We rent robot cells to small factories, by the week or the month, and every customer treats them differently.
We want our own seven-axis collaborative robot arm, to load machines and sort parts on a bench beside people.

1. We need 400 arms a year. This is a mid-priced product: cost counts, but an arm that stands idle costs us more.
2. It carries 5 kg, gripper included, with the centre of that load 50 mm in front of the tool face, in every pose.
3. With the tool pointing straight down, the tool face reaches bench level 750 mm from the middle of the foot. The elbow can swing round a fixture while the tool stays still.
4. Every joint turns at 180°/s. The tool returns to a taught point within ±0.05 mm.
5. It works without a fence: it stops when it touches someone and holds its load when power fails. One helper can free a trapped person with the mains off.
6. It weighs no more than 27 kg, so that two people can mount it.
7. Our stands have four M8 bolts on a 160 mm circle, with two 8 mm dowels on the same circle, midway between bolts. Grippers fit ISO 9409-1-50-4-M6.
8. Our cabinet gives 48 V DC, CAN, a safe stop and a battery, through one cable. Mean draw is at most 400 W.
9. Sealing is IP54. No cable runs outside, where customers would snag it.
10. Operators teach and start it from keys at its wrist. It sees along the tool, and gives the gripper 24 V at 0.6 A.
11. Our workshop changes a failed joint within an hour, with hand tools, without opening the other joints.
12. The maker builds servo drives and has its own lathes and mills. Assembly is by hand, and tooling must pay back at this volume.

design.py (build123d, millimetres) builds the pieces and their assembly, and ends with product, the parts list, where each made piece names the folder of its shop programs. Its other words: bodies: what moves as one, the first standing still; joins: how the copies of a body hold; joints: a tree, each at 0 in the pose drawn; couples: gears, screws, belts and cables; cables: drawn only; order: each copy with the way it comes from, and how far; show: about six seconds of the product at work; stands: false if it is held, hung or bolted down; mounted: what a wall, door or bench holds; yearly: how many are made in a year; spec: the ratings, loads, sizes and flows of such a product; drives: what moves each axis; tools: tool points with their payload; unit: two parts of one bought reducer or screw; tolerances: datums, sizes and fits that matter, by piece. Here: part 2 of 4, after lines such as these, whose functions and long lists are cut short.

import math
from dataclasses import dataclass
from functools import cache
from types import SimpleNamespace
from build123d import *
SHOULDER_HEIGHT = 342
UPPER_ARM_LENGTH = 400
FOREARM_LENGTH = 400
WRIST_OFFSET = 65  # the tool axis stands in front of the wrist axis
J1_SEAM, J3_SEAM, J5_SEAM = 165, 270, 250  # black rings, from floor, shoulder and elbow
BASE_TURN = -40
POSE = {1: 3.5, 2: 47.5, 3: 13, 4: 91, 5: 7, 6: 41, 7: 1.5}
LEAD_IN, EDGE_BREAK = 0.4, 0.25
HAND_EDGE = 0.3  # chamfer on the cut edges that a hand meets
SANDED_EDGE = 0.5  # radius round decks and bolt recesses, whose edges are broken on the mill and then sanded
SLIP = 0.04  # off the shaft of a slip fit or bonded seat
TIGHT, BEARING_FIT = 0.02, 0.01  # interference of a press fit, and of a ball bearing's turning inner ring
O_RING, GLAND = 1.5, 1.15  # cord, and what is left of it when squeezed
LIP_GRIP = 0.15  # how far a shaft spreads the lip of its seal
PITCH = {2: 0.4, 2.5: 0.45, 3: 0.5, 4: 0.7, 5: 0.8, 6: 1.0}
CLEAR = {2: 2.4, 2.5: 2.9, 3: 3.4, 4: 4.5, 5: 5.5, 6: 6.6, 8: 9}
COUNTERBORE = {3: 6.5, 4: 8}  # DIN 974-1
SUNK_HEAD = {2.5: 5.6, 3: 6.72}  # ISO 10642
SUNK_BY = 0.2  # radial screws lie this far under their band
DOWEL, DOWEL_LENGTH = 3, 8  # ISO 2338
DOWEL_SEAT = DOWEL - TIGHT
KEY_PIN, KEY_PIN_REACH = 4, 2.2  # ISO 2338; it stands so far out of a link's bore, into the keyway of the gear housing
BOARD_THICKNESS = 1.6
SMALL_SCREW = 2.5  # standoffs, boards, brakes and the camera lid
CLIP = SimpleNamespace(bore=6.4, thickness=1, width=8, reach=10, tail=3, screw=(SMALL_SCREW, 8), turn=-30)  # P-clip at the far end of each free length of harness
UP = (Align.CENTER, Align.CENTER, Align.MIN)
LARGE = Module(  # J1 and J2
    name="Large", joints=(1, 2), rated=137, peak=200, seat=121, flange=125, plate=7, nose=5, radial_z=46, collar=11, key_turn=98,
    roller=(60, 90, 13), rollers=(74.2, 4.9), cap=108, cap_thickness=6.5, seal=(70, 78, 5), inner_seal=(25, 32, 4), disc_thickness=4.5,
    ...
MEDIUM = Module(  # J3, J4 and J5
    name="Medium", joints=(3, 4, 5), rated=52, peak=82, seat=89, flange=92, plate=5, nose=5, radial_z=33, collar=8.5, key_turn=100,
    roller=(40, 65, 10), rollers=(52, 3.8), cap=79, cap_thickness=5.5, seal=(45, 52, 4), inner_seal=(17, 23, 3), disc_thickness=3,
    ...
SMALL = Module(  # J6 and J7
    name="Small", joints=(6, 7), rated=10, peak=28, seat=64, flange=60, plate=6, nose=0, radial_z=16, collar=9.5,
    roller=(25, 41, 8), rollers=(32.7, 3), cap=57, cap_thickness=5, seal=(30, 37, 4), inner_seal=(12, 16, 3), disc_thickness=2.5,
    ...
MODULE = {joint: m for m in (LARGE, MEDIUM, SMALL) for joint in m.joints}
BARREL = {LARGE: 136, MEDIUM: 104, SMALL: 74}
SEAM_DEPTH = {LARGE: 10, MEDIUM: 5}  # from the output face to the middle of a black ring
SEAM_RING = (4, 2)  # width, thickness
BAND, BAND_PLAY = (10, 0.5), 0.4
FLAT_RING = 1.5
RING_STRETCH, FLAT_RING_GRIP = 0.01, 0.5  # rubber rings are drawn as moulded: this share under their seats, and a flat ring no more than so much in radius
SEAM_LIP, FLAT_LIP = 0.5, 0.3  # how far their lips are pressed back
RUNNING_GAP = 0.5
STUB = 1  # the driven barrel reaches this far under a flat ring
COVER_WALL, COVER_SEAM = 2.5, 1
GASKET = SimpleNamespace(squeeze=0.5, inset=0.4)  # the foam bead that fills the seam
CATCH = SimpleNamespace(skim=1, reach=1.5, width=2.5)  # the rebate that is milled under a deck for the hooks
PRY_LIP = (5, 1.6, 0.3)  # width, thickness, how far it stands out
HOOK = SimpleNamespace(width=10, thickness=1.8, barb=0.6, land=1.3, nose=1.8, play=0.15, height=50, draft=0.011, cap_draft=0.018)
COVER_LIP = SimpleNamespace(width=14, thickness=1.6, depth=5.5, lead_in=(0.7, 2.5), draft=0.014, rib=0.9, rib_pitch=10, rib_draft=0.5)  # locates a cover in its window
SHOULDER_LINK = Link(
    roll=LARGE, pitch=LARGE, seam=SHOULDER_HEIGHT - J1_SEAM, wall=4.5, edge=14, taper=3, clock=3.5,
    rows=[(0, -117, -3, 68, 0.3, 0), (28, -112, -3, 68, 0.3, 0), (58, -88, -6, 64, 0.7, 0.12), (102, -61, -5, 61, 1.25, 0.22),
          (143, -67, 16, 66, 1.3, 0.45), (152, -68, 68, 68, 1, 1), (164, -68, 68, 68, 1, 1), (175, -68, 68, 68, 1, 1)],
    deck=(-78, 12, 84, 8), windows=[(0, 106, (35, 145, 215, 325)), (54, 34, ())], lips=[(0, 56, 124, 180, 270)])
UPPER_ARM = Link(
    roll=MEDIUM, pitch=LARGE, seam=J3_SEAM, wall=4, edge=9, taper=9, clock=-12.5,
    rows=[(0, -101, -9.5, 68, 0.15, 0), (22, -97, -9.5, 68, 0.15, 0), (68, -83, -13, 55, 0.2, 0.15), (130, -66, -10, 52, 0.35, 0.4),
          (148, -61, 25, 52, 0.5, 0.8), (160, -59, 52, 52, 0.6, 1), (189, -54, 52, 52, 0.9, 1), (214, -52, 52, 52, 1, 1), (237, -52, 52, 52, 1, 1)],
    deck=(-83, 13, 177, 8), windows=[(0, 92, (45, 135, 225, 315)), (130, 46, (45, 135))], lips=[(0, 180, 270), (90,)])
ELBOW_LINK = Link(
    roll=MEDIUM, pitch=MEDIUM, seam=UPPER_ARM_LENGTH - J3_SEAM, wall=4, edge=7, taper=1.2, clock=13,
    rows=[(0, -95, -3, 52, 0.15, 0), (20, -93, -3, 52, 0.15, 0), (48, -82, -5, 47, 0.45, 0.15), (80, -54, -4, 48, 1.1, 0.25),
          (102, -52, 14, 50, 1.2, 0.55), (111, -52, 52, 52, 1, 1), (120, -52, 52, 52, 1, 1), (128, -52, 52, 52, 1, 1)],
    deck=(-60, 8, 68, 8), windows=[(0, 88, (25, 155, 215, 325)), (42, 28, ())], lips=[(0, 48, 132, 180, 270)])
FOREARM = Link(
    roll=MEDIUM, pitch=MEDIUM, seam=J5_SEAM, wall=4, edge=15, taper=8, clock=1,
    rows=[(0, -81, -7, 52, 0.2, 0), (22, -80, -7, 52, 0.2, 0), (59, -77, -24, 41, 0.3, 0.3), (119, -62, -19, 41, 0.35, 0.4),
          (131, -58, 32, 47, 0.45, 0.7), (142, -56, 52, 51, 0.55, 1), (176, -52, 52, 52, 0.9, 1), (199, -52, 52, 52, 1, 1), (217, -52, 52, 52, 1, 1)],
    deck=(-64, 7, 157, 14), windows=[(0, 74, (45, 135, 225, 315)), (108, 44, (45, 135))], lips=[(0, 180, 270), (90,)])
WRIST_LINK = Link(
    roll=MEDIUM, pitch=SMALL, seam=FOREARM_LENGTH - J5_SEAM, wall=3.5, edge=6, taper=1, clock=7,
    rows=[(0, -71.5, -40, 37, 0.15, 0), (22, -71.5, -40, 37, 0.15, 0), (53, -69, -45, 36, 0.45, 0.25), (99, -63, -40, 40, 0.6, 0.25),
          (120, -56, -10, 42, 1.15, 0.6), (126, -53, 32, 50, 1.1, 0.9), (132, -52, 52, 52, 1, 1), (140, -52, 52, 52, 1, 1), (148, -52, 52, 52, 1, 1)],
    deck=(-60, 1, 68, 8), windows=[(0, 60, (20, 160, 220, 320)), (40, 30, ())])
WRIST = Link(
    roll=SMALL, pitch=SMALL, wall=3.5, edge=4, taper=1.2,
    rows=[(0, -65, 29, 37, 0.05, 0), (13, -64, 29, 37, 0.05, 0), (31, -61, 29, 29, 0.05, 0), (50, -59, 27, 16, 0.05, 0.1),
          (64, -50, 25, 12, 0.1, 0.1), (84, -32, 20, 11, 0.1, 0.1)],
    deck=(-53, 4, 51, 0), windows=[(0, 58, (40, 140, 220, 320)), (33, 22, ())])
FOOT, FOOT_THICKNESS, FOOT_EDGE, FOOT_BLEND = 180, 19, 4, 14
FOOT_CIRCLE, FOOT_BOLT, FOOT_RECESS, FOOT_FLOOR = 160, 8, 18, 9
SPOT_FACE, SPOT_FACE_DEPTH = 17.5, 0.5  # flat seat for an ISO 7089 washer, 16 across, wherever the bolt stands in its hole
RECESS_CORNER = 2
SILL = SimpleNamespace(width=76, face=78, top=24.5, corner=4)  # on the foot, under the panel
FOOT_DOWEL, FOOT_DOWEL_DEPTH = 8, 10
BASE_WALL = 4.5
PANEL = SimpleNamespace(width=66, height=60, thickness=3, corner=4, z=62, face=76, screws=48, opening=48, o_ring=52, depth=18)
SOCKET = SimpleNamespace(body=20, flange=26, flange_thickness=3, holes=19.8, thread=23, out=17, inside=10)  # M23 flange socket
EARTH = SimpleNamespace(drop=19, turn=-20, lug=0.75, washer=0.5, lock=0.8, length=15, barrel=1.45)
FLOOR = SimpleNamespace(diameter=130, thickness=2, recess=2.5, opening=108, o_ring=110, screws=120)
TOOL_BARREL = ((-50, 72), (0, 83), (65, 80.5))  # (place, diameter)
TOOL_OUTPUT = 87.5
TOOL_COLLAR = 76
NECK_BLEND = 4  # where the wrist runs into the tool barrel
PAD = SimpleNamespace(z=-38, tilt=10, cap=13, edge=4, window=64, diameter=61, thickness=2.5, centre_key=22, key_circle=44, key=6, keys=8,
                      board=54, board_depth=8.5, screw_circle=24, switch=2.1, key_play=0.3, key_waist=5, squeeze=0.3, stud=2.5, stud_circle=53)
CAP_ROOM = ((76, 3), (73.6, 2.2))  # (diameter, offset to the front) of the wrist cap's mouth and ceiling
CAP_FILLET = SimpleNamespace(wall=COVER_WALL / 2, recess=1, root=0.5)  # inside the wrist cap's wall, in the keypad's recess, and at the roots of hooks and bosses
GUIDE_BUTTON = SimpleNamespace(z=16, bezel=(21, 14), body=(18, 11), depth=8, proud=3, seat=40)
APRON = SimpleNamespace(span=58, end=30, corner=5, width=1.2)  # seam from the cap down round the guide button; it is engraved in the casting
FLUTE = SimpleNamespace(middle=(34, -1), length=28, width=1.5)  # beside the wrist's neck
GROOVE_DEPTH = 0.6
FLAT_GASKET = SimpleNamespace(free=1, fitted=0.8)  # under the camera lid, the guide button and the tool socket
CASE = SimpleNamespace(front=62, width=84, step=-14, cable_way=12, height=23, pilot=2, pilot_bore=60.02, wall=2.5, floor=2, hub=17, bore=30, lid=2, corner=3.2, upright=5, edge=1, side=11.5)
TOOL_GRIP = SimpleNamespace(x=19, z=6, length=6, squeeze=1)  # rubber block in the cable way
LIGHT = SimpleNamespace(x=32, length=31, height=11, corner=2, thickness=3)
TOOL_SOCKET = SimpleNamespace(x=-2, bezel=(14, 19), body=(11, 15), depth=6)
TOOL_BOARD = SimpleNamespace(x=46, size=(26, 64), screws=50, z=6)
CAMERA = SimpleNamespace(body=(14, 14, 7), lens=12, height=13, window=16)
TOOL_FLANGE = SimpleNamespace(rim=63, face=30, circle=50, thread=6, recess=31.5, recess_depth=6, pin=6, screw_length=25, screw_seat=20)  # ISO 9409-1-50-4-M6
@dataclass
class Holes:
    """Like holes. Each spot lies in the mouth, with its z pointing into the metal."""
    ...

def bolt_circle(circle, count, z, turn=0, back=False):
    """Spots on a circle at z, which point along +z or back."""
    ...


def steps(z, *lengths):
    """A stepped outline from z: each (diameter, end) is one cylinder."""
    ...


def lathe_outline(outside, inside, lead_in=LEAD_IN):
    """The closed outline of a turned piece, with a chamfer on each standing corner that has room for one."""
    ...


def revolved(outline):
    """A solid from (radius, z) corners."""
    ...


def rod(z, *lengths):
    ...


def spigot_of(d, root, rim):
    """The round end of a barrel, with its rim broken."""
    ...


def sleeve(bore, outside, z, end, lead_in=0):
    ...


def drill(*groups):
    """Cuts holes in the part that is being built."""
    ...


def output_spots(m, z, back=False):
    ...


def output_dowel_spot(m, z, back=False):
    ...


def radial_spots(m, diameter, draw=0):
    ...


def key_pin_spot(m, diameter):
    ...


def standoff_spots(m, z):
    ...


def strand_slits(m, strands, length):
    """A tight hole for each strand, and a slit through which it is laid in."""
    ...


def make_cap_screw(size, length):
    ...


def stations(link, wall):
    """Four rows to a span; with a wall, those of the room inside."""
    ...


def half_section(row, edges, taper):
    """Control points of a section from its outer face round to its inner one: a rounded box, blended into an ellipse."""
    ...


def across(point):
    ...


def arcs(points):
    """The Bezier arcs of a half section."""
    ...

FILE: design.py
@cache
def skin(link, wall=0):
    """A link's outer body, or with a wall the room in it: a loft through its sections, and half a barrel round the pitch axis."""
    edges = (max(link.edge - wall, 3), 3 if wall else 1)
    rows, wires = stations(link, wall), []
    for points in (half_section(row, edges, link.taper) for row in rows):
        spans = arcs(points)
        poles, knots = [*spans[0][:2], *points[1:-1], *spans[-1][2:]], [0, 0, 0, *range(13), 12, 12, 12]
        wires.append(Wire([Edge.make_bspline(poles, knots, 3), Edge.make_bspline([across(p) for p in poles[::-1]], knots, 3)]))
    faces = Solid.make_loft(wires).faces().sort_by(Axis.Z)[1:]
    _, outer, inner, *_ = rows[0]
    slope = (link.rows[1][1] - link.rows[0][1]) / link.rows[1][0]  # the outer face runs on at this slope
    *curved, (rim, *_) = arcs(half_section(rows[0], edges, link.taper))
    faces.append(Face(Wire([Edge.make_three_point_arc(rim, (0, rim.Y, -rim.X), across(rim)), Edge.make_line(across(rim), rim)])))
    for span in curved:
        reach = [Vector(0, slope * (inner - p.Y) / (inner - outer), 1) * p.X for p in span]
        net = [[p, p - r, Vector(0, p.Y, p.Z) - r] for p, r in zip(span, reach)]
        for quarter in (net, [[across(p) for p in row] for row in net]):
            faces.append(Face.make_bezier_surface(quarter, [[1, math.sqrt(0.5), 1]] * 4))
    return Solid(Shell(faces)).fix()


def deck_plane(link):
    """Its z points out of the cover, and its y along the link."""
    y, tilt, *_ = link.deck
    return Plane(Pos(0, y, 0) * Rot(90 - tilt, 0, 0))


def cover_zone(link, deeper=0, longer=0):
    """All that lies over the deck, up to the cover's end."""
    _, _, length, radius = link.deck
    size = BARREL[link.pitch]
    with BuildPart() as zone:
        with BuildSketch(Plane(deck_plane(link).location * Plane.YZ.location)) as side:
            with Locations((length + longer, -deeper)):
                Rectangle(length + size, size, align=(Align.MAX, Align.MIN))
            if radius + deeper > 0:
                fillet(side.vertices().group_by(Axis.X)[-1].sort_by(Axis.Y)[0], radius + deeper)
        extrude(amount=size, both=True)
    return zone.part


def with_deck(body, link):
    """A link's body, cut down to the seat of its cover."""
    with BuildPart() as decked:
        add(body)
        add(cover_zone(link), mode=Mode.SUBTRACT)
        fillet(decked.edges(Select.NEW), SANDED_EDGE)
    return decked.part


def rim_zone(link):
    """The cover stands off its deck by the width of the seam."""
    return cover_zone(link, -COVER_SEAM, -COVER_SEAM)


def deck_slab(link, below, above=0):
    """The layer between two planes that run along the deck."""
    with BuildPart() as slab:
        with BuildSketch(deck_plane(link).offset(-below)):
            Rectangle(4 * BARREL[link.pitch], 4 * BARREL[link.pitch])
        extrude(amount=below + above)
    return slab.part


def window_frame(link, z):
    """On the deck, with its z pointing out along the pitch axis."""
    y, tilt, *_ = link.deck
    return Pos(0, y + z * math.tan(math.radians(tilt)), z) * Rot(90, 0, 0)


def windows(link):
    return [(window_frame(link, z) * rod(-d, (d, d))) & deck_slab(link, link.wall + 0.5, 1) for z, d, _ in link.windows]


def catch_depth(link):
    return link.wall - CATCH.skim


def rebates(link):
    """(frame, diameter) of each milled face on which hooks bear."""
    slant = math.cos(math.radians(link.deck[1]))
    return [(window_frame(link, z) * Pos(0, 0, -catch_depth(link) / slant) * Rot(-link.deck[1], 0, 0), round(d / slant + 2 * CATCH.reach, 1)) for z, d, angles in link.windows if angles]


def rebate_cuts(link):
    return [frame * rod(-CATCH.width, (d, 0)) for frame, d in rebates(link)]


def hook(window, deck, angle, tilt=0, draft=HOOK.draft):
    """A tapered finger that reaches down through a round window; its groove is cut afterwards."""
    r, sweep = window / 2 + HOOK.barb, 2 * math.degrees(HOOK.width / window)
    land, lean = -deck - HOOK.land, HOOK.height * draft
    with BuildPart() as finger:
        with BuildSketch(Plane.XZ.rotated((0, 0, -sweep))):
            Polygon((r - HOOK.thickness - lean, HOOK.height), (r - HOOK.thickness, land - HOOK.nose), (r - HOOK.barb - 0.5, land - HOOK.nose), (r, land), (r + lean, HOOK.height), align=None)
        revolve(axis=Axis.Z, revolution_arc=2 * sweep)
        with BuildSketch(Plane.YZ):
            with Locations((0, HOOK.height)):
                Trapezoid(HOOK.width + 2, 1.5 * HOOK.height, 89, rotation=180, align=(Align.CENTER, Align.MIN))
        extrude(amount=window, mode=Mode.INTERSECT)
    return Pos(0, 0, -r * math.sin(math.radians(angle)) * math.tan(math.radians(tilt))) * Rot(0, 0, angle) * finger.part


def locating_lip(link, z, window, angle):
    """A curved lip that stands in a window; two ribs brace it against the cover's wall, so that a push from the side bends no hook."""
    lip, r, lean = COVER_LIP, window / 2 - HOOK.play, HOOK.height * COVER_LIP.draft
    frame = window_frame(link, z) * Pos(0, 0, -r * math.sin(math.radians(angle)) * math.tan(math.radians(link.deck[1]))) * Rot(0, 0, angle)
    with BuildPart() as blade:
        with BuildSketch(Plane.XZ.rotated((0, 0, -45))):
            Polygon((r - lip.thickness - lean, HOOK.height), (r - lip.thickness, -lip.depth), (r - lip.lead_in[0], -lip.depth), (r, lip.lead_in[1] - lip.depth),
                    (r, lip.depth / 2), (r + lean, HOOK.height), align=None)
        revolve(axis=Axis.Z, revolution_arc=90)
        with BuildSketch(Plane.YZ), Locations((0, HOOK.height)):
            Trapezoid(lip.width + 2, 1.5 * HOOK.height, 89, rotation=180, align=(Align.CENTER, Align.MIN))
        extrude(amount=window, mode=Mode.INTERSECT)
    with BuildPart() as ribs:
        with BuildSketch(Plane.YZ), GridLocations(lip.rib_pitch, 0, 2, 1), Locations((0, -lip.depth)):
            Trapezoid(lip.rib + 2 * HOOK.height * math.tan(math.radians(lip.rib_draft)), HOOK.height, 90 + lip.rib_draft, align=(Align.CENTER, Align.MIN))
        extrude(amount=r + HOOK.height)
        Cylinder(r - lip.thickness / 2, 4 * HOOK.height, mode=Mode.SUBTRACT)
    return frame * blade.part + (frame * ribs.part & cover_zone(link, -1.5 * COVER_SEAM, -1.5 * COVER_SEAM))


def cover_hooks(link):
    return [window_frame(link, z) * hook(d, catch_depth(link), angle, link.deck[1]) for z, d, angles in link.windows for angle in angles]


def cover_lips(link):
    return [locating_lip(link, z, d, angle) for (z, d, _), angles in zip(link.windows, link.lips) for angle in angles]


def hook_grooves(link):
    """The deck and the seam over it, with play in the windows."""
    return deck_slab(link, catch_depth(link), COVER_SEAM) - [window_frame(link, z) * rod(-d, (d - 2 * HOOK.play, d)) for z, d, angles in link.windows if angles]


@cache
def pry_lip(link):
    """A small lip at the tip of a cover's rim: it takes the gate, and a blade to lift the cover."""
    (width, thickness, proud), deck = PRY_LIP, deck_plane(link).offset(COVER_SEAM)
    tip = min((at for at, _ in skin(link).find_intersection_points(Axis(deck.origin + (0.1, 0, 0), deck.y_dir))), key=lambda at: at.Z)
    with BuildPart() as lip:
        with Locations((0, tip.Y - thickness, tip.Z - proud)):
            Box(width, 2 * thickness, COVER_WALL, align=(Align.CENTER, Align.MIN, Align.MIN))
        split(bisect_by=deck)
    return lip.part


def make_cover(link):
    with BuildPart() as catches:
        add(cover_hooks(link))
        add(hook_grooves(link), mode=Mode.SUBTRACT)
        for lip in cover_lips(link):
            add(lip)
        add(skin(link, COVER_WALL / 2), mode=Mode.INTERSECT)
    with BuildPart() as cover:
        add(skin(link))
        add(rim_zone(link), mode=Mode.INTERSECT)
        add(skin(link, COVER_WALL), mode=Mode.SUBTRACT)
        add(catches.part)
        add(pry_lip(link))
    return cover.part


def make_cover_gasket(link):
    """Drawn at its free height; the deck squeezes it by a third, and it holds the hooks against their rebates."""
    with BuildPart() as bead:
        add(skin(link, GASKET.inset))
        add(cover_zone(link, GASKET.squeeze, GASKET.squeeze), mode=Mode.INTERSECT)
        add(rim_zone(link), mode=Mode.SUBTRACT)
        add(skin(link, COVER_WALL), mode=Mode.SUBTRACT)
    return bead.part


# ================================================================ where the modules lie in the links
def roll_seat(link):
    """The module that is housed in a link's roll end; its motor plug faces the open neck."""
    return Pos(0, 0, link.seam + SEAM_DEPTH[link.roll]) * Rot(180, 0, 0)


def roll_mount(link):
    """The output flange that carries a link by its roll end."""
    return Pos(0, 0, link.seam - SEAM_DEPTH[link.roll]) * Rot(0, 0, link.clock)


def pitch_seat(link):
    """The module that is housed in a link's pitch barrel."""
    m = link.pitch
    return Pos(0, link.rows[0][2] + m.collar_back + m.radial_z, 0) * Rot(90, 0, 180)


def stub_end(m):
    """From the output face to the end of the driven barrel."""
    return m.radial_z + m.collar_back - m.collar - RUNNING_GAP


def pitch_mount(link):
    """The output flange that carries a link by its pitch barrel."""
    return Pos(0, link.rows[0][2] + STUB - stub_end(link.pitch), 0) * Rot(-90, 0, 180 - link.clock * (link.pitch is not SMALL))


BASE_SEAT = Pos(0, 0, J1_SEAM + SEAM_DEPTH[LARGE]) * Rot(180, 0, -90)
TOOL_AXIS = Pos(0, 0, WRIST_OFFSET) * Rot(0, 90, 180)  # in the wrist housing: z toward the tool, x to the front
TOOL_SEAT = TOOL_AXIS * Pos(0, 0, TOOL_OUTPUT) * Rot(180, 0, -90)
PAD_FACE = TOOL_AXIS * Pos(0, 0, PAD.z) * Rot(0, -PAD.tilt, 0) * Rot(180, 0, 0)
GUIDE_SEAT = TOOL_AXIS * Pos(GUIDE_BUTTON.seat, 0, GUIDE_BUTTON.z) * Rot(0, 90, 0)
SEAT_SHOULDER, MOUNT_RING = 4, 9  # lengths of metal behind a gear housing and in front of an output flange
ROLL_LEAD_IN = 3  # in a roll barrel's mouth; it clears the heads of the output screws
BLADE_WEB, BLADE_HUB, BLADE_EYE = 4, 8, 28  # the web under the screw heads is milled from the hub
HIDDEN_ARC = {SHOULDER_LINK: (-20, 20), ELBOW_LINK: (-20, 20), WRIST: (-20, 50)}


def band_seat(m):
    return BARREL[m] - 2 * BAND[1]


def ring_seat(m):
    return BARREL[m] - 2 * FLAT_RING


def stub_diameter(m):
    return ring_seat(m) - 0.4


def barrel_end(m):
    """From the output face to the end of a roll barrel."""
    return SEAM_DEPTH[m] + SEAM_RING[0] / 2


def shoulder_bore(m):
    return m.seat - (2 if m is SMALL else 4)


def mount_eye(m):
    return m.output_screws[3] - 2 * m.output_screws[0] - 2


def seat_bore(m, mouth, lead_in=LEAD_IN):
    """The bore for a module, with its lead-in and shoulder."""
    wall = steps(mouth + lead_in, (m.seat, m.spline_z), (shoulder_bore(m), m.spline_z + SEAT_SHOULDER + 1))
    return revolved([(0, mouth), (m.seat / 2 + lead_in, mouth), *wall, (0, wall[-1][1])])


def mount_bore(m, mouth, eye, depth):
    """The recess that centres a link on an output flange, and the eye for the cables."""
    return revolved([(0, -depth), *steps(-depth, (eye, 0), (m.flange, mouth - LEAD_IN)), (m.flange / 2 + LEAD_IN, mouth), (0, mouth)])


def seat_holes(m, place, diameter):
    return Holes("radial screws", [place * s for s in radial_spots(m, diameter)], m.radial_screws[0], (diameter - m.seat) / 2 + 1, tapped=True, through=True)


def key_pin_hole(m, place, diameter):
    return Holes("key pin", [place * key_pin_spot(m, diameter)], KEY_PIN - TIGHT, (diameter - m.seat) / 2 + 1, reamed=True, through=True)


def collar_holes(link):
    """A pitch barrel goes without the radial screws that its own link hides from the driver."""
    holes = seat_holes(link.pitch, pitch_seat(link), ring_seat(link.pitch))
    first, last = HIDDEN_ARC[link]
    holes.spots = [spot for spot in holes.spots if not first < math.degrees(math.atan2(spot.position.X, spot.position.Z)) < last]
    return holes


def mount_holes(m, place):
    size, length, *_ = m.output_screws
    ring = dict(d=CLEAR[size], depth=BLADE_WEB, through=True) if m is SMALL else dict(d=size, depth=length - m.plate + 2 * PITCH[size], tapped=True)
    return [Holes("output screws", [place * s for s in output_spots(m, 0, True)], **ring),
            Holes("dowel", [place * s for s in output_dowel_spot(m, 0, True)], DOWEL + 0.1, DOWEL_LENGTH / 2 + 1, through=m is SMALL)]


def seat_metal(m, diameter):
    """The thickened wall round a gear housing."""
    return rod(0, (diameter, m.spline_z + SEAT_SHOULDER))


def mount_metal(m, diameter):
    return rod(-MOUNT_RING, (diameter, m.radial_z + 10))


def collar(m):
    """The step on a pitch barrel that takes the radial screws and the flat ring."""
    return spigot_of(ring_seat(m), m.spline_z + SEAT_SHOULDER, stub_end(m) + RUNNING_GAP)


def seam_spigot(m):
    """The step on a roll barrel that takes the seam ring."""
    return spigot_of(BARREL[m] - 2 * SEAM_RING[1], 0, barrel_end(m) - RUNNING_GAP)


def shoulder_edge(m, z, facing):
    """What the chamfer takes off a barrel's shoulder at z, which faces along +z (1) or -z (-1)."""
    r = BARREL[m] / 2 - HAND_EDGE
    return revolved([(r - 0.1, z + 0.1 * facing), (r + 3, z + 0.1 * facing), (r + 3, z - 3 * facing)])


def seam_edge(m):
    return shoulder_edge(m, barrel_end(m) - SEAM_RING[0], 1)


def band_edges(m):
    """The rim of a roll barrel, and both sides of the groove for its band."""
    return [shoulder_edge(m, barrel_end(m), -1), *(shoulder_edge(m, m.radial_z - side * BAND[0] / 2, side) for side in (1, -1))]


# ================================================================ links
@cache
def short_link_outside(link):
    """Shoulder and elbow links: carried by a roll joint, they house a pitch joint."""
    m = link.roll
    with BuildPart() as body:
        add(skin(link))
        add(roll_mount(link) * seam_spigot(m))
        add(pitch_seat(link) * collar(link.pitch))
    return body.part


@cache
def short_link_room(link):
    with BuildPart() as room:
        add(skin(link, link.wall))
        add(cover_zone(link, link.wall, link.wall), mode=Mode.SUBTRACT)
        add(roll_mount(link) * mount_metal(link.roll, 2 * BARREL[link.roll]), mode=Mode.SUBTRACT)
        add(pitch_seat(link) * seat_metal(link.pitch, ring_seat(link.pitch) + 1), mode=Mode.SUBTRACT)
    return room.part


def short_link_holes(link):
    return [*mount_holes(link.roll, roll_mount(link)), collar_holes(link), key_pin_hole(link.pitch, pitch_seat(link), ring_seat(link.pitch))]


def make_short_link(link):
    m, seat = link.pitch, pitch_seat(link)
    with BuildPart() as casting:
        add(with_deck(short_link_outside(link), link))
        add(short_link_room(link), mode=Mode.SUBTRACT)
        add(windows(link) + rebate_cuts(link), mode=Mode.SUBTRACT)
        add(roll_mount(link) * mount_bore(link.roll, barrel_end(link.roll) - RUNNING_GAP, mount_eye(link.roll), MOUNT_RING + 0.5), mode=Mode.SUBTRACT)
        add([seat * seat_bore(m, stub_end(m) + RUNNING_GAP), roll_mount(link) * seam_edge(link.roll)], mode=Mode.SUBTRACT)
        drill(*short_link_holes(link))
    return casting.part


def banded_end(m):
    """The end of a roll barrel, with the groove for its band."""
    return rod(barrel_end(m), (BARREL[m], m.radial_z - BAND[0] / 2), (band_seat(m), m.radial_z + BAND[0] / 2))


@cache
def long_link_outside(link):
    """Upper arm and forearm: carried by a pitch joint, they house a roll joint."""
    with BuildPart() as body:
        add(skin(link))
        add(pitch_mount(link) * spigot_of(stub_diameter(link.pitch), -3, stub_end(link.pitch)))
        add(roll_seat(link) * banded_end(link.roll))
    return body.part


@cache
def long_link_room(link):
    with BuildPart() as room:
        add(skin(link, link.wall))
        add(cover_zone(link, link.wall, link.wall), mode=Mode.SUBTRACT)
        add(pitch_mount(link) * mount_metal(link.pitch, ring_seat(link.pitch) + 1), mode=Mode.SUBTRACT)
        add(roll_seat(link) * seat_metal(link.roll, 2 * BARREL[link.roll]), mode=Mode.SUBTRACT)
    return room.part


def deck_clip_spot(link):
    """The foot of a cable clip, midway between the deck's two windows."""
    (_, first, _), (z, second, _) = link.windows
    return deck_plane(link).location * Pos(CLIP.reach, (first / 2 + z - second / 2) / 2)


def long_link_holes(link):
    seat = link.roll, roll_seat(link), band_seat(link.roll)
    return [*mount_holes(link.pitch, pitch_mount(link)), seat_holes(*seat), key_pin_hole(*seat),
            Holes("clip screw", [deck_clip_spot(link) * Rot(180, 0, 0)], CLIP.screw[0], link.wall, tapped=True, through=True)]


def make_long_link(link):
    m, seat = link.roll, roll_seat(link)
    with BuildPart() as casting:
        add(with_deck(long_link_outside(link), link))
        add(long_link_room(link), mode=Mode.SUBTRACT)
        add(windows(link) + rebate_cuts(link), mode=Mode.SUBTRACT)
        add(pitch_mount(link) * mount_bore(link.pitch, stub_end(link.pitch), mount_eye(link.pitch), MOUNT_RING + 0.5), mode=Mode.SUBTRACT)
        add([seat * cut for cut in (seat_bore(m, barrel_end(m), ROLL_LEAD_IN), *band_edges(m))], mode=Mode.SUBTRACT)
        drill(*long_link_holes(link))
    return casting.part


@cache
def wrist_link_outside():
    link = WRIST_LINK
    with BuildPart() as body:
        add(skin(link))
        add(roll_mount(link) * seam_spigot(MEDIUM))
        add(pitch_mount(link) * spigot_of(stub_diameter(SMALL), 0, stub_end(SMALL)))
    return body.part


@cache
def wrist_link_room():
    link = WRIST_LINK
    with BuildPart() as room:
        add(skin(link, link.wall))
        add(cover_zone(link, link.wall, link.wall), mode=Mode.SUBTRACT)
        add(roll_mount(link) * mount_metal(MEDIUM, 2 * BARREL[MEDIUM]), mode=Mode.SUBTRACT)
        add(pitch_mount(link) * rod(-BLADE_HUB, (SMALL.flange + 7, SMALL.radial_z)), mode=Mode.SUBTRACT)
    return room.part


def make_cable_clip():
    r, t = CLIP.bore / 2 + CLIP.thickness, CLIP.thickness
    with BuildPart() as clip:
        with BuildSketch(Plane.XZ):
            with Locations((-CLIP.reach, 0)):
                Rectangle(CLIP.reach + CLIP.tail, 2 * t, align=Align.MIN)
            with Locations((-CLIP.reach, r)):
                Circle(r)
                Circle(CLIP.bore / 2, mode=Mode.SUBTRACT)
        extrude(amount=CLIP.width / 2, both=True)
        fillet(clip.edges().filter_by(Axis.Z).group_by(Axis.X)[-1], CLIP.tail)
        Hole(CLEAR[CLIP.screw[0]] / 2)
    return clip.part


def wrist_link_holes():
    return [*mount_holes(MEDIUM, roll_mount(WRIST_LINK)), *mount_holes(SMALL, pitch_mount(WRIST_LINK))]


def make_wrist_link():
    """A flat blade between the output flanges of J5 and J6."""
    link = WRIST_LINK
    with BuildPart() as casting:
        add(with_deck(wrist_link_outside(), link))
        add(wrist_link_room(), mode=Mode.SUBTRACT)
        add([Pos(0, 0, z) * pitch_mount(link) * rod(-2 * BLADE_HUB, (d, -BLADE_WEB)) for z, d, _ in link.windows], mode=Mode.SUBTRACT)
        add([*rebate_cuts(link), roll_mount(link) * seam_edge(MEDIUM)], mode=Mode.SUBTRACT)
        add(roll_mount(link) * mount_bore(MEDIUM, barrel_end(MEDIUM) - RUNNING_GAP, mount_eye(MEDIUM), MOUNT_RING + 0.5), mode=Mode.SUBTRACT)
        add(pitch_mount(link) * mount_bore(SMALL, stub_end(SMALL), BLADE_EYE, BLADE_WEB), mode=Mode.SUBTRACT)
        drill(*wrist_link_holes())
    return casting.part


def tool_barrel(wall=0):
    (top, top_d), (waist, waist_d), (end, end_d) = TOOL_BARREL
    with BuildPart() as barrel:
        with BuildSketch(Plane.XZ):
            with BuildLine():
                Polyline((top_d / 2 - wall, top), (0, top), (0, end), (end_d / 2 - wall, end), (waist_d / 2 - wall, waist))
                TangentArc((waist_d / 2 - wall, waist), (top_d / 2 - wall, top), tangent=((waist_d - end_d) / 2, waist - end))
            make_face()
        revolve(axis=Axis.Z)
    return TOOL_AXIS * barrel.part


def cap_zone(deeper=0):
    return PAD_FACE * rod(-PAD.cap - deeper, (TOOL_BARREL[1][1] + 7, PAD.cap + 10))


TOOL_MOUTH = CASE.pilot + RUNNING_GAP  # from the output face to the end of the tool barrel
TOOL_STEP = TOOL_OUTPUT - TOOL_BARREL[2][0]
TOOL_SEAL = (SMALL.flange, 67, 3)  # lip ring in the mouth of the tool barrel
COLLAR_RELIEF, RELIEF_WALL = 6.3, 3  # room for the cutter between the collar and the tool barrel, and the metal behind it


def pad_of(size, radius, z, end):
    with BuildPart() as pad:
        with BuildSketch(Plane.XY.offset(z)):
            RectangleRounded(*size, radius)
        extrude(amount=end - z)
    return pad.part


@cache
def wrist_housing_outside():
    with BuildPart() as body:
        add(skin(WRIST))
        add(tool_barrel())
        shells = skin(WRIST).shell(), tool_barrel().shell()
        fillet(body.edges().filter_by(lambda edge: all(shell.distance_to(edge @ t) < 0.01 for shell in shells for t in (0.2, 0.8))), NECK_BLEND)
        add(pitch_seat(WRIST) * collar(SMALL))
    return body.part


@cache
def wrist_housing_room():
    with BuildPart() as room:
        add(tool_barrel(WRIST.wall))
        add([cap_zone(WRIST.wall), TOOL_SEAT * seat_metal(SMALL, 2 * TOOL_COLLAR)], mode=Mode.SUBTRACT)
        add(skin(WRIST, WRIST.wall))
        add(cover_zone(WRIST, WRIST.wall, WRIST.wall), mode=Mode.SUBTRACT)
        add(pitch_seat(WRIST) * seat_metal(SMALL, ring_seat(SMALL) - 1), mode=Mode.SUBTRACT)
        add(pitch_seat(WRIST) * rod(0, (ring_seat(SMALL) + 2 * (COLLAR_RELIEF + RELIEF_WALL), SMALL.radial_z + SMALL.collar_back + WRIST.wall + 0.5)), mode=Mode.SUBTRACT)
    return room.part


def wrist_housing_holes():
    return [collar_holes(WRIST), seat_holes(SMALL, TOOL_SEAT, ring_seat(SMALL))]


BARREL_FRONT = TOOL_AXIS * Plane.YZ.location  # x across the tool barrel, y along it, z to the front


@cache
def barrel_grooves():
    """The apron's seam and the flute, sunk into the tool barrel from the front."""
    with BuildSketch() as plan:
        with Locations((0, APRON.end)):
            middle = RectangleRounded(APRON.span, APRON.end - PAD.z, APRON.corner, align=(Align.CENTER, Align.MAX), mode=Mode.PRIVATE)
        offset(middle, APRON.width / 2, mode=Mode.ADD)
        offset(middle, -APRON.width / 2, mode=Mode.SUBTRACT)
        with Locations(FLUTE.middle):
            SlotCenterToCenter(FLUTE.length, FLUTE.width, rotation=90)
    with BuildPart() as grooves:
        extrude(BARREL_FRONT * plan.sketch, TOOL_COLLAR, Plane(BARREL_FRONT).z_dir)
        add(tool_barrel(GROOVE_DEPTH), mode=Mode.SUBTRACT)
    return grooves.part


def make_wrist_housing():
    """The edges of its deck, cap seat and engraved seams are broken in the tumbler."""
    with BuildPart() as casting:
        add(wrist_housing_outside())
        add(TOOL_SEAT * spigot_of(ring_seat(SMALL), TOOL_STEP, TOOL_MOUTH))
        add([cover_zone(WRIST), cap_zone(), wrist_housing_room()], mode=Mode.SUBTRACT)
        add([*windows(WRIST), PAD_FACE * rod(-PAD.cap - WRIST.wall - 0.5, (PAD.window, 0))], mode=Mode.SUBTRACT)
        add([*rebate_cuts(WRIST), PAD_FACE * Pos(0, 0, -PAD.cap - catch_depth(WRIST)) * rod(-CATCH.width, (PAD.window + 2 * CATCH.reach, 0))], mode=Mode.SUBTRACT)
        add([pitch_seat(WRIST) * seat_bore(SMALL, stub_end(SMALL) + RUNNING_GAP), TOOL_SEAT * seat_bore(SMALL, TOOL_MOUTH)], mode=Mode.SUBTRACT)
        add(pitch_seat(WRIST) * sleeve(ring_seat(SMALL), ring_seat(SMALL) + 2 * COLLAR_RELIEF, 0, SMALL.radial_z + SMALL.collar_back), mode=Mode.SUBTRACT)
        r, depth = TOOL_SEAL[1] / 2, TOOL_SEAL[2]
        add(TOOL_SEAT * Pos(Z=TOOL_MOUTH) * revolved([(0, 0), (r + LEAD_IN, 0), (r, LEAD_IN), (r, depth), (0, depth)]), mode=Mode.SUBTRACT)
        add([GUIDE_SEAT * pad_of(GUIDE_BUTTON.bezel, 2, 0, 3), GUIDE_SEAT * pad_of(GUIDE_BUTTON.body, 2, -5, 0)], mode=Mode.SUBTRACT)
        add(barrel_grooves(), mode=Mode.SUBTRACT)
        drill(*wrist_housing_holes())
    return casting.part


# ================================================================ base
PANEL_FACE = Pos(-PANEL.face, 0, PANEL.z) * Rot(0, -90, 0)  # x up, z out of the base


def square_spots(pitch, z, back=True):
    return bolt_circle(pitch * math.sqrt(2), 4, z, 45, back)


def base_body():
    r, top = BARREL[LARGE] / 2, (BASE_SEAT * Pos(0, 0, LARGE.radial_z + BAND[0] / 2)).position.Z
    with BuildPart() as body:
        with BuildSketch(Plane.XZ) as half:
            Polygon((0, 0), (FOOT / 2, 0), (FOOT / 2, FOOT_THICKNESS), (r, FOOT_THICKNESS + 2), (r, top), (0, top), align=None)
            rim, root = half.vertices().sort_by(Axis.Y)[2:4]
            fillet(rim, FOOT_EDGE)
            fillet(half.vertices().sort_by_distance(root)[0], FOOT_BLEND)
        revolve(axis=Axis.Z)
        add([BASE_SEAT * banded_end(LARGE), sill()])
    return body.part


def sill():
    """Its top and face fall away from the parting."""
    w, crown = SILL.width / 2, 0.8
    with BuildPart() as block:
        with BuildSketch() as plan:
            Polygon((0, w), (crown - SILL.face, w), (-SILL.face, 0), (crown - SILL.face, -w), (0, -w), align=None)
            fillet(plan.vertices().group_by(Axis.X)[1], SILL.corner)
        extrude(amount=SILL.top)
        with BuildSketch(Plane.YZ) as front:
            Polygon((w + 0.5, FOOT_FLOOR), (w + 0.5, SILL.top - crown - 0.1), (0, SILL.top - 0.1), (-w - 0.5, SILL.top - crown - 0.1), (-w - 0.5, FOOT_FLOOR), align=None)
            fillet(front.vertices().group_by(Axis.Y)[1], SILL.corner)
        extrude(amount=-FOOT / 2, mode=Mode.INTERSECT)
    return block.part


def panel_boss(stock=0):
    """Its top and bottom fall away from the parting."""
    w, h = PANEL.width / 2 + 1, PANEL.height / 2 + 1
    with BuildPart() as boss:
        with BuildSketch(Plane(PANEL_FACE).offset(stock)) as outline:
            Polygon((h + 1, 0), (h, w), (-h, w), (-h - 1, 0), (-h, -w), (h, -w), align=None)
            fillet(outline.vertices().filter_by(lambda v: abs(v.Y) > 1), PANEL.corner + 1)
        extrude(amount=-stock - PANEL.depth - 2)
    return boss.part


@cache
def base_room():
    top = (BASE_SEAT * Pos(0, 0, LARGE.spline_z + SEAT_SHOULDER)).position.Z
    r = BARREL[LARGE] / 2 - BASE_WALL
    return revolved([(0, -1), (FLOOR.opening / 2, -1), (FLOOR.opening / 2, 11), (r, 16), (r, top - 4), (r - 4, top), (0, top)])


def foot_bolt_spots(z):
    return bolt_circle(FOOT_CIRCLE, 4, z, 45)


def base_holes():
    return [Holes("foot bolts", foot_bolt_spots(0), CLEAR[FOOT_BOLT], FOOT_FLOOR, through=True),
            Holes("foot dowels", bolt_circle(FOOT_CIRCLE, 2, 0, 90), FOOT_DOWEL, FOOT_DOWEL_DEPTH, reamed=True),
            Holes("floor screws", bolt_circle(FLOOR.screws, 4, FLOOR.recess), 3, 7, tapped=True),
            Holes("panel screws", [PANEL_FACE * s for s in square_spots(PANEL.screws, 0)], 3, 6, tapped=True),
            seat_holes(LARGE, BASE_SEAT, band_seat(LARGE)), key_pin_hole(LARGE, BASE_SEAT, band_seat(LARGE))]


def foot_recesses():
    """Each has z out along a radius and x up."""
    return [Rot(0, 0, 45 + 90 * k) * Pos((FOOT_CIRCLE - FOOT_RECESS) / 2, 0, FOOT_FLOOR + SPOT_FACE_DEPTH) * Rot(0, 90, 180) for k in range(4)]


def foot_recess():
    """Round at the back, where it climbs the foot's blend."""
    with BuildPart() as recess:
        with BuildSketch(Plane.YZ), Locations((0, FOOT_RECESS)):
            SlotOverall(2 * FOOT_RECESS, FOOT_RECESS, rotation=90)
        extrude(amount=2 * FOOT_THICKNESS)
        fillet(recess.edges().group_by(Axis.X)[0], RECESS_CORNER)
    return recess.part


def gland_bore(lid):
    """The step for the O-ring under the panel or the floor."""
    return lid.o_ring + 2 * O_RING


def make_o_ring(bore, cord=O_RING):
    with BuildPart() as ring:
        Torus((bore + cord) / 2, cord / 2)
    return ring.part


def make_base():
    with BuildPart() as base:
        add([base_body(), panel_boss()])
        flats = base.faces().filter_by(GeomType.PLANE)
        chamfer(flats.sort_by(Axis.Z)[0].edges() + flats.sort_by_distance(PANEL_FACE.position)[0].edges(), HAND_EDGE)
        add([BASE_SEAT * edge for edge in band_edges(LARGE)], mode=Mode.SUBTRACT)
        add([base_room(), BASE_SEAT * seat_bore(LARGE, barrel_end(LARGE), ROLL_LEAD_IN), rod(0, (FLOOR.diameter + 0.6, FLOOR.recess))], mode=Mode.SUBTRACT)
        add(PANEL_FACE * rod(-PANEL.depth, (PANEL.opening, -GLAND), (gland_bore(PANEL), 0)), mode=Mode.SUBTRACT)
        add(rod(FLOOR.recess, (gland_bore(FLOOR), FLOOR.recess + GLAND)), mode=Mode.SUBTRACT)
        add([place * foot_recess() for place in foot_recesses()], mode=Mode.SUBTRACT)
        fillet(base.edges(Select.NEW), SANDED_EDGE)
        with Locations(*foot_bolt_spots(FOOT_FLOOR)):
            Cylinder(SPOT_FACE / 2, FOOT_THICKNESS, align=UP, mode=Mode.SUBTRACT)
        drill(*base_holes())
    return base.part


def base_floor_holes():
    return Holes("screws", bolt_circle(FLOOR.screws, 4, 0), CLEAR[3], FLOOR.thickness, through=True, countersink=SUNK_HEAD[3])


def make_base_floor():
    with BuildPart() as floor:
        Cylinder(FLOOR.diameter / 2, FLOOR.thickness, align=UP)
        drill(base_floor_holes())
    return floor.part

def panel_holes():
    t = PANEL.thickness
    return [Holes("panel screws", square_spots(PANEL.screws, t), CLEAR[3], t, through=True, countersink=SUNK_HEAD[3]),
            Holes("socket and earth screws", square_spots(SOCKET.holes, t) + bolt_circle(2 * EARTH.drop, 1, t, 180, True), 3, t, tapped=True, through=True)]


def make_connector_panel():
    with BuildPart() as panel:
        add(pad_of((PANEL.height, PANEL.width), PANEL.corner, 0, PANEL.thickness))
        Hole(SOCKET.body / 2 + 0.2)
        drill(*panel_holes())
    return panel.part


def make_base_socket():
    with BuildPart() as socket:
        add(pad_of((SOCKET.flange, SOCKET.flange), 3, 0, SOCKET.flange_thickness))
        add(rod(-SOCKET.inside, (SOCKET.body, 7), (SOCKET.thread - 1, SOCKET.out)))
        add(rod(7, (SOCKET.body - 2, SOCKET.out)), mode=Mode.SUBTRACT)
        with Locations((0, 0, 7)):
            Cylinder(2, 7, align=UP)  # coaxial contact
            for d, turn in ((2, 0), (1, 40), (1, 80)):  # power and earth, and six signal pins
                with PolarLocations(6, 3, turn):
                    Cylinder(d / 2, 7, align=UP)
        drill(Holes("screws", square_spots(SOCKET.holes, SOCKET.flange_thickness), 3.2, SOCKET.flange_thickness))
    return socket.part


def make_earth_lug():
    with BuildPart() as lug:
        with BuildSketch():
            Circle(2.85)
            Rectangle(2.8, 6, align=(Align.CENTER, Align.MIN))
            Circle(1.6, mode=Mode.SUBTRACT)
        extrude(amount=EARTH.lug)
        with BuildSketch(Plane.XZ.offset(-EARTH.length)), Locations((0, -EARTH.barrel)):
            Circle(2.15)
        extrude(amount=10)
    return lug.part


# ================================================================ bands and rings
BAND_SLIT = 1  # degrees
BAND_EDGE = 0.2  # chamfer on both outer edges


def make_band(m):
    with BuildPart() as band:
        with BuildSketch(Plane.XZ) as strip:
            with Locations((band_seat(m) / 2, 0)):
                Rectangle(BAND[1], BAND[0] - BAND_PLAY, align=(Align.MIN, Align.CENTER))
            chamfer(strip.vertices().group_by(Axis.X)[-1], BAND_EDGE)
        revolve(axis=Axis.Z, revolution_arc=360 - BAND_SLIT)
    return band.part


def make_seam_ring(m):
    """It grips the turning link, and its lip wipes the end of the barrel."""
    width, thickness = SEAM_RING
    r, root, tip = round((BARREL[m] / 2 - thickness) * (1 - RING_STRETCH), 1), -1.8, SEAM_LIP
    section = [(0, -width), (thickness, -width), (thickness, root), (thickness / 2, root), (thickness, tip), (thickness / 2, tip), (0, root)]
    return revolved([(r + out, barrel_end(m) + z) for out, z in section])


def make_flat_ring(m):
    """It grips the collar over the radial screws, and its lip runs on the driven barrel."""
    z, end = stub_end(m) - STUB + 0.2, m.radial_z + m.collar_back
    fitted = lathe_outline(steps(z, (BARREL[m], end)), steps(z, (stub_diameter(m) - 2 * FLAT_LIP, z + 0.5), (ring_seat(m), end)), 0)
    return revolved([(r - min(round(RING_STRETCH * ring_seat(m) / 2, 1), FLAT_RING_GRIP), height) for r, height in fitted])


def make_tool_seal():
    """It is pressed into the barrel's mouth, and its lip leans outward on the rim of J7's flange."""
    (bore, outside, width), heel = TOOL_SEAL, 1.5
    r, rim = bore / 2 - FLAT_LIP, outside / 2 + LIP_GRIP
    return revolved([(rim, 0), (rim, width), (r + 1.2, width), (r, 0.8), (r, 0.3), (r + 0.6, 0.3), (rim - heel - 0.6, width - 1), (rim - heel, width - 1), (rim - heel, 0)])


COLLAR_GLAND = 2.2  # length of the step for the O-ring that holds the collar


def tool_collar_outline():
    return lathe_outline(steps(TOOL_MOUTH, (TOOL_COLLAR, TOOL_STEP)), steps(TOOL_MOUTH, (ring_seat(SMALL) + 0.2, TOOL_STEP - COLLAR_GLAND), (ring_seat(SMALL) + 2 * GLAND, TOOL_STEP)))


def make_tool_collar():
    return revolved(tool_collar_outline())


# ================================================================ keypad; z out of its face
def key_spots():
    return [Pos(0, 0), *bolt_circle(PAD.key_circle, PAD.keys, 0)]


def pad_screw_spots(z):
    return bolt_circle(PAD.screw_circle, 3, z)


def pad_stud_spots(z):
    return bolt_circle(PAD.stud_circle, PAD.keys, z, 180 / PAD.keys, True)


PAD_PLUGS = {"drive": (-12, 0), "button": (9, 9)}


def pad_disc(d):
    """The keypad's mat, or the recess that grips it."""
    with BuildPart() as disc:
        add(rod(-PAD.thickness, (d, 0)))
        fillet(disc.edges().sort_by(Axis.Z)[0], CAP_FILLET.recess)
    return disc.part


def make_wrist_cap():
    with BuildPart() as room:
        for z, (d, forward) in zip((-PAD.cap, -PAD.thickness - 2), CAP_ROOM):
            with BuildSketch(Plane.XY.offset(z)), Locations((forward, 0)):
                Circle(d / 2)
        loft()
        fillet(room.faces().sort_by(Axis.Z)[-1].edges(), CAP_FILLET.wall)
    with BuildPart() as catches:
        add([hook(PAD.window, catch_depth(WRIST), angle, draft=HOOK.cap_draft) for angle in (45, 135, 225, 315)])
        add(sleeve(PAD.window - 2 * HOOK.play, 2 * PAD.window, -catch_depth(WRIST), COVER_SEAM), mode=Mode.SUBTRACT)
        split(bisect_by=Plane.XY.offset(PAD.cap - PAD.thickness - 1), keep=Keep.BOTTOM)
    with BuildPart() as cap:
        add(PAD_FACE.inverse() * tool_barrel())
        split(bisect_by=Plane.XY, keep=Keep.BOTTOM)
        split(bisect_by=Plane.XY.offset(COVER_SEAM - PAD.cap))
        fillet(cap.faces().sort_by(Axis.Z)[-1].edges(), PAD.edge)
        add([room.part, pad_disc(PAD.diameter - 2 * PAD.squeeze)], mode=Mode.SUBTRACT)
        add([spot * Solid.make_cone(2.6, 2.75, PAD.board_depth - PAD.thickness) for spot in pad_screw_spots(-PAD.board_depth)])
        add(Pos(0, 0, -PAD.cap) * catches.part)
        ceiling = cap.faces().filter_by(Plane.XY).sort_by(SortBy.AREA)[-1]
        fillet([edge for root in ceiling.inner_wires() for edge in root.edges()], CAP_FILLET.root)
        drill(Holes("keys", [spot * Rot(180, 0, 0) for spot in key_spots()], 2 * PAD.key, PAD.thickness + 2), Holes("studs", pad_stud_spots(0), PAD.stud + 0.1, PAD.thickness + 2),
              Holes("board screws", pad_screw_spots(-PAD.board_depth), 1.7, PAD.board_depth))
    return cap.part


def make_cap_gasket():
    with BuildPart() as bead:
        add(tool_barrel(GASKET.inset))
        add(cap_zone(GASKET.squeeze), mode=Mode.INTERSECT)
        add([cap_zone(-COVER_SEAM), tool_barrel(COVER_WALL)], mode=Mode.SUBTRACT)
    return bead.part


def make_keypad():
    """Its barbed studs are pulled through the cap."""
    r = PAD.stud / 2
    stud = revolved([(0, 0), (r, 0), (r, 2), (r + 0.7, 2), (r + 0.7, 2.3), (r - 0.3, 3.8), (0, 3.8)])
    with BuildPart() as mat:
        add(pad_disc(PAD.diameter))
        add(revolved([(0, 0), (PAD.centre_key / 2, 0), (PAD.centre_key / 2 - 1, 1), (0, 1)]))
        add([spot * stud for spot in pad_stud_spots(-PAD.thickness)])
        add(rod(0, (PAD.key, 1)), mode=Mode.SUBTRACT)
        with Locations(*key_spots()):
            Hole((PAD.key_waist - PAD.squeeze) / 2)
    return mat.part


def make_key():
    """A tinted plunger over a switch and its lamp; the mat grips its waist and springs it back."""
    with BuildPart() as key:
        add(rod(PAD.switch + PAD.key_play - PAD.board_depth, (PAD.key / 2, -PAD.thickness - 1), (PAD.key + 1.5, -PAD.thickness), (PAD.key_waist, 0), (PAD.key, 1.4)))
        fillet(key.edges().sort_by(Axis.Z)[-1], 1)
    return key.part


def make_keypad_board():
    with BuildPart() as board:
        Cylinder(PAD.board / 2, BOARD_THICKNESS, align=UP)
        drill(Holes("screws", pad_screw_spots(0), 2.4, BOARD_THICKNESS))
    return board.part


def make_tapping_screw():
    return rod(-6.5, (2.2, 0), (4, 1.6))


def make_panel_gasket(part):
    """It comes on its button or socket, whose catches keep it squeezed."""
    with BuildPart() as gasket:
        with BuildSketch(Plane.XY.offset(FLAT_GASKET.fitted)):
            RectangleRounded(*(size - 0.3 for size in part.bezel), 2)
            RectangleRounded(*(size - 0.2 for size in part.body), 2, mode=Mode.SUBTRACT)
        extrude(amount=-FLAT_GASKET.free)
    return gasket.part


def make_guide_button():
    b = GUIDE_BUTTON
    with BuildPart() as button:
        add(pad_of([size - 0.3 for size in b.bezel], 2, FLAT_GASKET.fitted, b.proud))
        fillet(button.edges().group_by(Axis.Z)[-1], 1)
        add(pad_of([size - 0.2 for size in b.body], 2, -b.depth, FLAT_GASKET.fitted))
        with BuildSketch(Plane.XZ):  # spring catches
            with Locations((0, -2.6)):
                Trapezoid(b.body[0] + 1, 3, 78, rotation=180, align=(Align.CENTER, Align.MIN))
        extrude(amount=2, both=True)
    return button.part


# ================================================================ camera case and tool flange; z from the output face of J7, x to the front
CASE_MOUNT = Rot(180, 0, -90)
CASE_SIDE = Pos(0, CASE.width / 2, CASE.side) * Rot(-90, 0, 0)
CASE_RIM = CASE.height - CASE.pilot
LID_Z = CASE_RIM + FLAT_GASKET.fitted
LID_INSET = 5
TOOL_PLUGS = {"data": (-9, -15), "socket": (-2, 16)}


def lid_screw_spots(z):
    corners = [Pos(CASE.front - LID_INSET, side * (CASE.width / 2 - LID_INSET), z) * Rot(180, 0, 0) for side in (-1, 1)]
    return corners + [spot for turn in (130, 230) for spot in bolt_circle(TOOL_COLLAR - 5, 1, z, turn, True)]


def tool_board_spots(z):
    return [Pos(0, side * TOOL_BOARD.screws / 2, z) * Rot(180, 0, 0) for side in (-1, 1)]


def case_plan():
    with BuildSketch() as plan:
        with Locations((CASE.step, 0)):
            RectangleRounded(CASE.front - CASE.step, CASE.width, 2, align=(Align.MIN, Align.CENTER))
        RectangleRounded(2 * CASE.front, CASE.width, CASE.upright, mode=Mode.INTERSECT)
        Circle(TOOL_COLLAR / 2 + 1)
        fillet([v for v in plan.vertices() if abs(v.X - CASE.step) < 0.01 and abs(v.Y) < TOOL_COLLAR / 2], CASE.corner)
    return plan.sketch


def case_pocket(corner=(1.8 * LID_INSET, 1.8 * LID_INSET)):
    """Metal of that size stays in its two front corners."""
    with BuildSketch() as pocket:
        with Locations((CASE.step + CASE.wall, 0)):
            Rectangle(CASE.front - CASE.step - 2 * CASE.wall, CASE.width - 2 * CASE.wall, align=(Align.MIN, Align.CENTER))
        with Locations((CASE.front, 0)), GridLocations(0, CASE.width, 1, 2):
            Rectangle(2 * corner[0], 2 * corner[1], mode=Mode.SUBTRACT)
        Circle(SMALL.flange / 2 - 1, mode=Mode.SUBTRACT)
        fillet(pocket.vertices().filter_by(lambda v: abs(v.Y) > 1), CASE.corner)
    return pocket.sketch


def case_well():
    """The deeper part of the pocket, between the ledges for the board."""
    return case_pocket((CASE.front - TOOL_BOARD.x + 3.5, (CASE.width - TOOL_BOARD.screws) / 2 + 3.5))


def case_holes():
    return [Holes("flange screws", [CASE_MOUNT * s for s in output_spots(SMALL, 0, True)], CLEAR[SMALL.output_screws[0]], CASE.hub, through=True),
            Holes("dowels", [CASE_MOUNT * s for s in output_dowel_spot(SMALL, 0, True)], DOWEL + 0.1, CASE.hub, through=True),
            Holes("lid screws", lid_screw_spots(CASE_RIM), SMALL_SCREW, 6, tapped=True),
            Holes("board screws", [Pos(TOOL_BOARD.x, 0) * s for s in tool_board_spots(TOOL_BOARD.z)], SMALL_SCREW, 5, tapped=True)]


def make_camera_case():
    with BuildPart() as case:
        extrude(Pos(0, 0, -CASE.pilot) * case_plan(), amount=CASE.height)
        chamfer(case.edges().group_by(Axis.Z)[0], CASE.edge)
        extrude(Pos(0, 0, TOOL_BOARD.z) * case_pocket(), amount=CASE.height, mode=Mode.SUBTRACT)
        extrude(Pos(0, 0, CASE.floor) * case_well(), amount=CASE.height, mode=Mode.SUBTRACT)
        add(rod(-CASE.pilot, (CASE.pilot_bore, 0), (CASE.bore, CASE.hub), (TOOL_FLANGE.rim + 1, CASE.height)), mode=Mode.SUBTRACT)
        with Locations((0, 0, CASE.floor)):  # cable way through the hub
            Box(SMALL.flange / 2, CASE.cable_way, CASE.hub, align=(Align.MIN, Align.CENTER, Align.MIN), mode=Mode.SUBTRACT)
        add([CASE_SIDE * Pos(LIGHT.x, 0) * pad_of((LIGHT.length, LIGHT.height), LIGHT.corner, -CASE.wall - 1, 0),
             CASE_SIDE * Pos(TOOL_SOCKET.x, 0) * pad_of(TOOL_SOCKET.body, 2, -TOOL_SOCKET.depth - 0.5, 0)], mode=Mode.SUBTRACT)
        drill(*case_holes())
    return case.part


def lid_holes():
    return Holes("screws", lid_screw_spots(CASE.lid), CLEAR[SMALL_SCREW], CASE.lid, through=True, countersink=SUNK_HEAD[SMALL_SCREW])


def make_camera_lid():
    """Its screws lie flush, and the tool flange's rim stands 6 clear of it."""
    with BuildPart() as lid:
        extrude(case_plan(), amount=CASE.lid)
        Hole(TOOL_FLANGE.rim / 2 + 0.3)
        with Locations((TOOL_BOARD.x, 0)):
            Hole(CAMERA.lens / 2)
        drill(lid_holes())
    return lid.part


def make_lid_gasket():
    """It lies on the case's rim, and is stretched over the tool flange."""
    with BuildPart() as gasket:
        extrude(case_plan(), amount=FLAT_GASKET.free)
        Hole(TOOL_FLANGE.rim / 2 - FLAT_LIP)
        with Locations((TOOL_BOARD.x, 0)):
            Hole(CAMERA.window / 2 + 0.5)
        drill(Holes("screws", lid_screw_spots(FLAT_GASKET.free), CLEAR[SMALL_SCREW], FLAT_GASKET.free))
    return gasket.part


def make_tool_grip():
    """The tool flange presses it down into the cable way, which shuts it on both cables; x points down, and z along them."""
    with BuildPart() as grip:
        with BuildSketch():
            with Locations((TOOL_GRIP.z - CASE.floor, 0)):
                RectangleRounded(CASE.hub - CASE.floor + TOOL_GRIP.squeeze, CASE.cable_way + 1.4 * TOOL_GRIP.squeeze, 0.5, align=(Align.MAX, Align.CENTER))
            add(strand_slits(SMALL, ("data", "video"), CASE.cable_way), mode=Mode.SUBTRACT)
        extrude(amount=TOOL_GRIP.length)
    return grip.part


def tool_flange_outline():
    f, floor = TOOL_FLANGE, TOOL_FLANGE.face - TOOL_FLANGE.recess_depth
    outline = lathe_outline(steps(CASE.hub - 1.5, (CASE.bore - SLIP, CASE.hub), (f.rim, f.face)), steps(CASE.hub - 1.5, (0, floor), (f.recess, f.face)))
    return [p for p in outline if p[0] > LEAD_IN] + [(0, floor), (0, CASE.hub - 1.5)]


def tool_flange_holes():
    f, size, broken = TOOL_FLANGE, SMALL.output_screws[0], 2 * HAND_EDGE
    return [Holes("tool screws", bolt_circle(f.circle, 4, f.face, 45, True), f.thread, f.face - CASE.hub, tapped=True, through=True, countersink=f.thread + broken),
            Holes("tool pin", bolt_circle(f.circle, 1, f.face, 180, True), f.pin, f.face - CASE.hub, reamed=True, through=True, countersink=f.pin + broken),
            Holes("flange screws", [CASE_MOUNT * s for s in output_spots(SMALL, -f.face)], CLEAR[size], f.face - CASE.hub, through=True,
                  counterbore=(COUNTERBORE[size], f.face - f.screw_seat), countersink=COUNTERBORE[size] + broken),
            Holes("dowel", [CASE_MOUNT * s for s in output_dowel_spot(SMALL, -CASE.hub, True)], DOWEL_SEAT, DOWEL_LENGTH / 2, reamed=True)]


def make_tool_flange():
    with BuildPart() as flange:
        add(revolved(tool_flange_outline()))
        drill(*tool_flange_holes())
    return flange.part


def make_tool_board():
    with BuildPart() as board:
        add(pad_of(TOOL_BOARD.size, 2, 0, BOARD_THICKNESS))
        drill(Holes("screws", tool_board_spots(BOARD_THICKNESS), SMALL_SCREW + 0.2, BOARD_THICKNESS))
    return board.part


def make_camera():
    with BuildPart() as camera:
        Box(*CAMERA.body, align=UP)
        Cylinder(CAMERA.lens / 2, CAMERA.height, align=UP)
    return camera.part


def make_status_lens():
    return pad_of((LIGHT.length - 0.4, LIGHT.height - 0.4), LIGHT.corner, 0, LIGHT.thickness)


SOCKET_FACE, SOCKET_MOUTH = FLAT_GASKET.fitted + 1, [size - 3 for size in TOOL_SOCKET.body]


def make_socket_cap():
    with BuildPart() as cap:
        add(pad_of(TOOL_SOCKET.bezel, 1, SOCKET_FACE, SOCKET_FACE + 0.8))
        add(pad_of([size + 2 * FLAT_LIP for size in SOCKET_MOUTH], 0.5, 0.2, SOCKET_FACE))
    return cap.part


def make_tool_socket():
    with BuildPart() as socket:
        add(pad_of(TOOL_SOCKET.bezel, 1, FLAT_GASKET.fitted, SOCKET_FACE))
        add(pad_of([size - 0.2 for size in TOOL_SOCKET.body], 2, -TOOL_SOCKET.depth, FLAT_GASKET.fitted))
        add(pad_of(SOCKET_MOUTH, 0.5, -3, SOCKET_FACE), mode=Mode.SUBTRACT)
        with Locations((0, 0, -3)), GridLocations(3, 3, 2, 3):
            Box(0.7, 0.7, 3, align=UP)
        with BuildSketch(Plane.YZ):  # spring catches
            with Locations((0, -CASE.wall - 0.1)):
                Trapezoid(TOOL_SOCKET.body[1] + 1, 3, 78, rotation=180, align=(Align.CENTER, Align.MIN))
        extrude(amount=2, both=True)
    return socket.part


BODIES = ["base", "shoulder", "upper arm", "elbow", "forearm", "wrist link", "wrist", "tool"]
JOINT = {1: "J1 base", 2: "J2 shoulder", 3: "J3 upper arm", 4: "J4 elbow", 5: "J5 forearm", 6: "J6 wrist", 7: "J7 tool"}
FLIP = Rot(180, 0, 0)
AT_BASE = Rot(0, 0, BASE_TURN)
AT_SHOULDER = AT_BASE * Rot(0, 0, POSE[1]) * Pos(0, 0, SHOULDER_HEIGHT) * FLIP
AT_UPPER_ARM = AT_SHOULDER * FLIP * Rot(0, POSE[2], 0)
AT_ELBOW = AT_UPPER_ARM * Rot(0, 0, POSE[3]) * Pos(0, 0, UPPER_ARM_LENGTH) * FLIP
AT_FOREARM = AT_ELBOW * FLIP * Rot(0, POSE[4], 0)
AT_WRIST_LINK = AT_FOREARM * Rot(0, 0, POSE[5]) * Pos(0, 0, FOREARM_LENGTH) * FLIP
AT_WRIST = AT_WRIST_LINK * FLIP * Rot(0, POSE[6] - 90, 0)
AT_TOOL = AT_WRIST * TOOL_AXIS * Pos(0, 0, TOOL_OUTPUT) * Rot(0, 0, POSE[7])
AT_PANEL, AT_PAD = AT_BASE * PANEL_FACE, AT_WRIST * PAD_FACE
AT_EARTH = AT_PANEL * Pos(-EARTH.drop, 0, -EARTH.lug) * Rot(0, 0, EARTH.turn)
AT_PAD_BOARD = AT_PAD * Pos(0, 0, -PAD.board_depth - BOARD_THICKNESS)
AT_TOOL_BOARD = AT_TOOL * Pos(TOOL_BOARD.x, 0, TOOL_BOARD.z)
AT_TOOL_GRIP = AT_TOOL * Pos(TOOL_GRIP.x, 0, TOOL_GRIP.z) * Rot(0, 90, 0)
AT_TOOL_SOCKET = AT_TOOL * CASE_SIDE * Pos(TOOL_SOCKET.x, 0)
SEAT = {1: AT_BASE * BASE_SEAT, 2: AT_SHOULDER * pitch_seat(SHOULDER_LINK), 3: AT_UPPER_ARM * roll_seat(UPPER_ARM), 4: AT_ELBOW * pitch_seat(ELBOW_LINK),
        5: AT_FOREARM * roll_seat(FOREARM), 6: AT_WRIST * pitch_seat(WRIST), 7: AT_WRIST * TOOL_SEAT}
MOUNT = {1: AT_SHOULDER * roll_mount(SHOULDER_LINK), 2: AT_UPPER_ARM * pitch_mount(UPPER_ARM), 3: AT_ELBOW * roll_mount(ELBOW_LINK), 4: AT_FOREARM * pitch_mount(FOREARM),
         5: AT_WRIST_LINK * roll_mount(WRIST_LINK), 6: AT_WRIST_LINK * pitch_mount(WRIST_LINK), 7: AT_TOOL * CASE_MOUNT}
HOUSED_IN = {j: BODIES[6 if j == 6 else j - 1] for j in JOINT}  # J6 lies the other way round
OUTPUT_ON = {j: BODIES[5 if j == 6 else j] for j in JOINT}
KEY_COLOURS = ["Green", "Green", "Blue", "Green", "Yellow", "Green", "Blue", "Green", "Red"]


def point(frame, *xyz):
    return [round(v, 4) for v in (frame * Pos(*xyz)).position]


def way(frame, *xyz):
    return [round(v, 7) for v in ((frame * Pos(*xyz)).position - frame.position).normalized()]


def copies(frames, m, piece, spots=(Location(),)):
    """A module's piece, in each joint of that size."""
    return [frames[j] * spot * piece for j in m.joints for spot in spots]


def screws(frames, m, ring, spots):
    return copies(frames, m, make_cap_screw(*ring[:2]), [spot * FLIP for spot in spots])


@cache
def radial_screw_spots(j):
    m, collars = MODULE[j], {2: (AT_SHOULDER, SHOULDER_LINK), 4: (AT_ELBOW, ELBOW_LINK), 6: (AT_WRIST, WRIST)}
    if j in collars:
        spots = [collars[j][0] * spot for spot in collar_holes(collars[j][1]).spots]
    else:
        spots = seat_holes(m, SEAT[j], ring_seat(m)).spots
    return [spot * Pos(0, 0, SUNK_BY) * FLIP for spot in spots]


def board_screw_spots(j):
    """On J2 and J4 the clip's longer screw is the fourth."""
    m = MODULE[j]
    return [SEAT[j] * spot * FLIP for spot in standoff_spots(m, m.board_z + BOARD_THICKNESS)[:3 if j in (2, 4) else 4]]
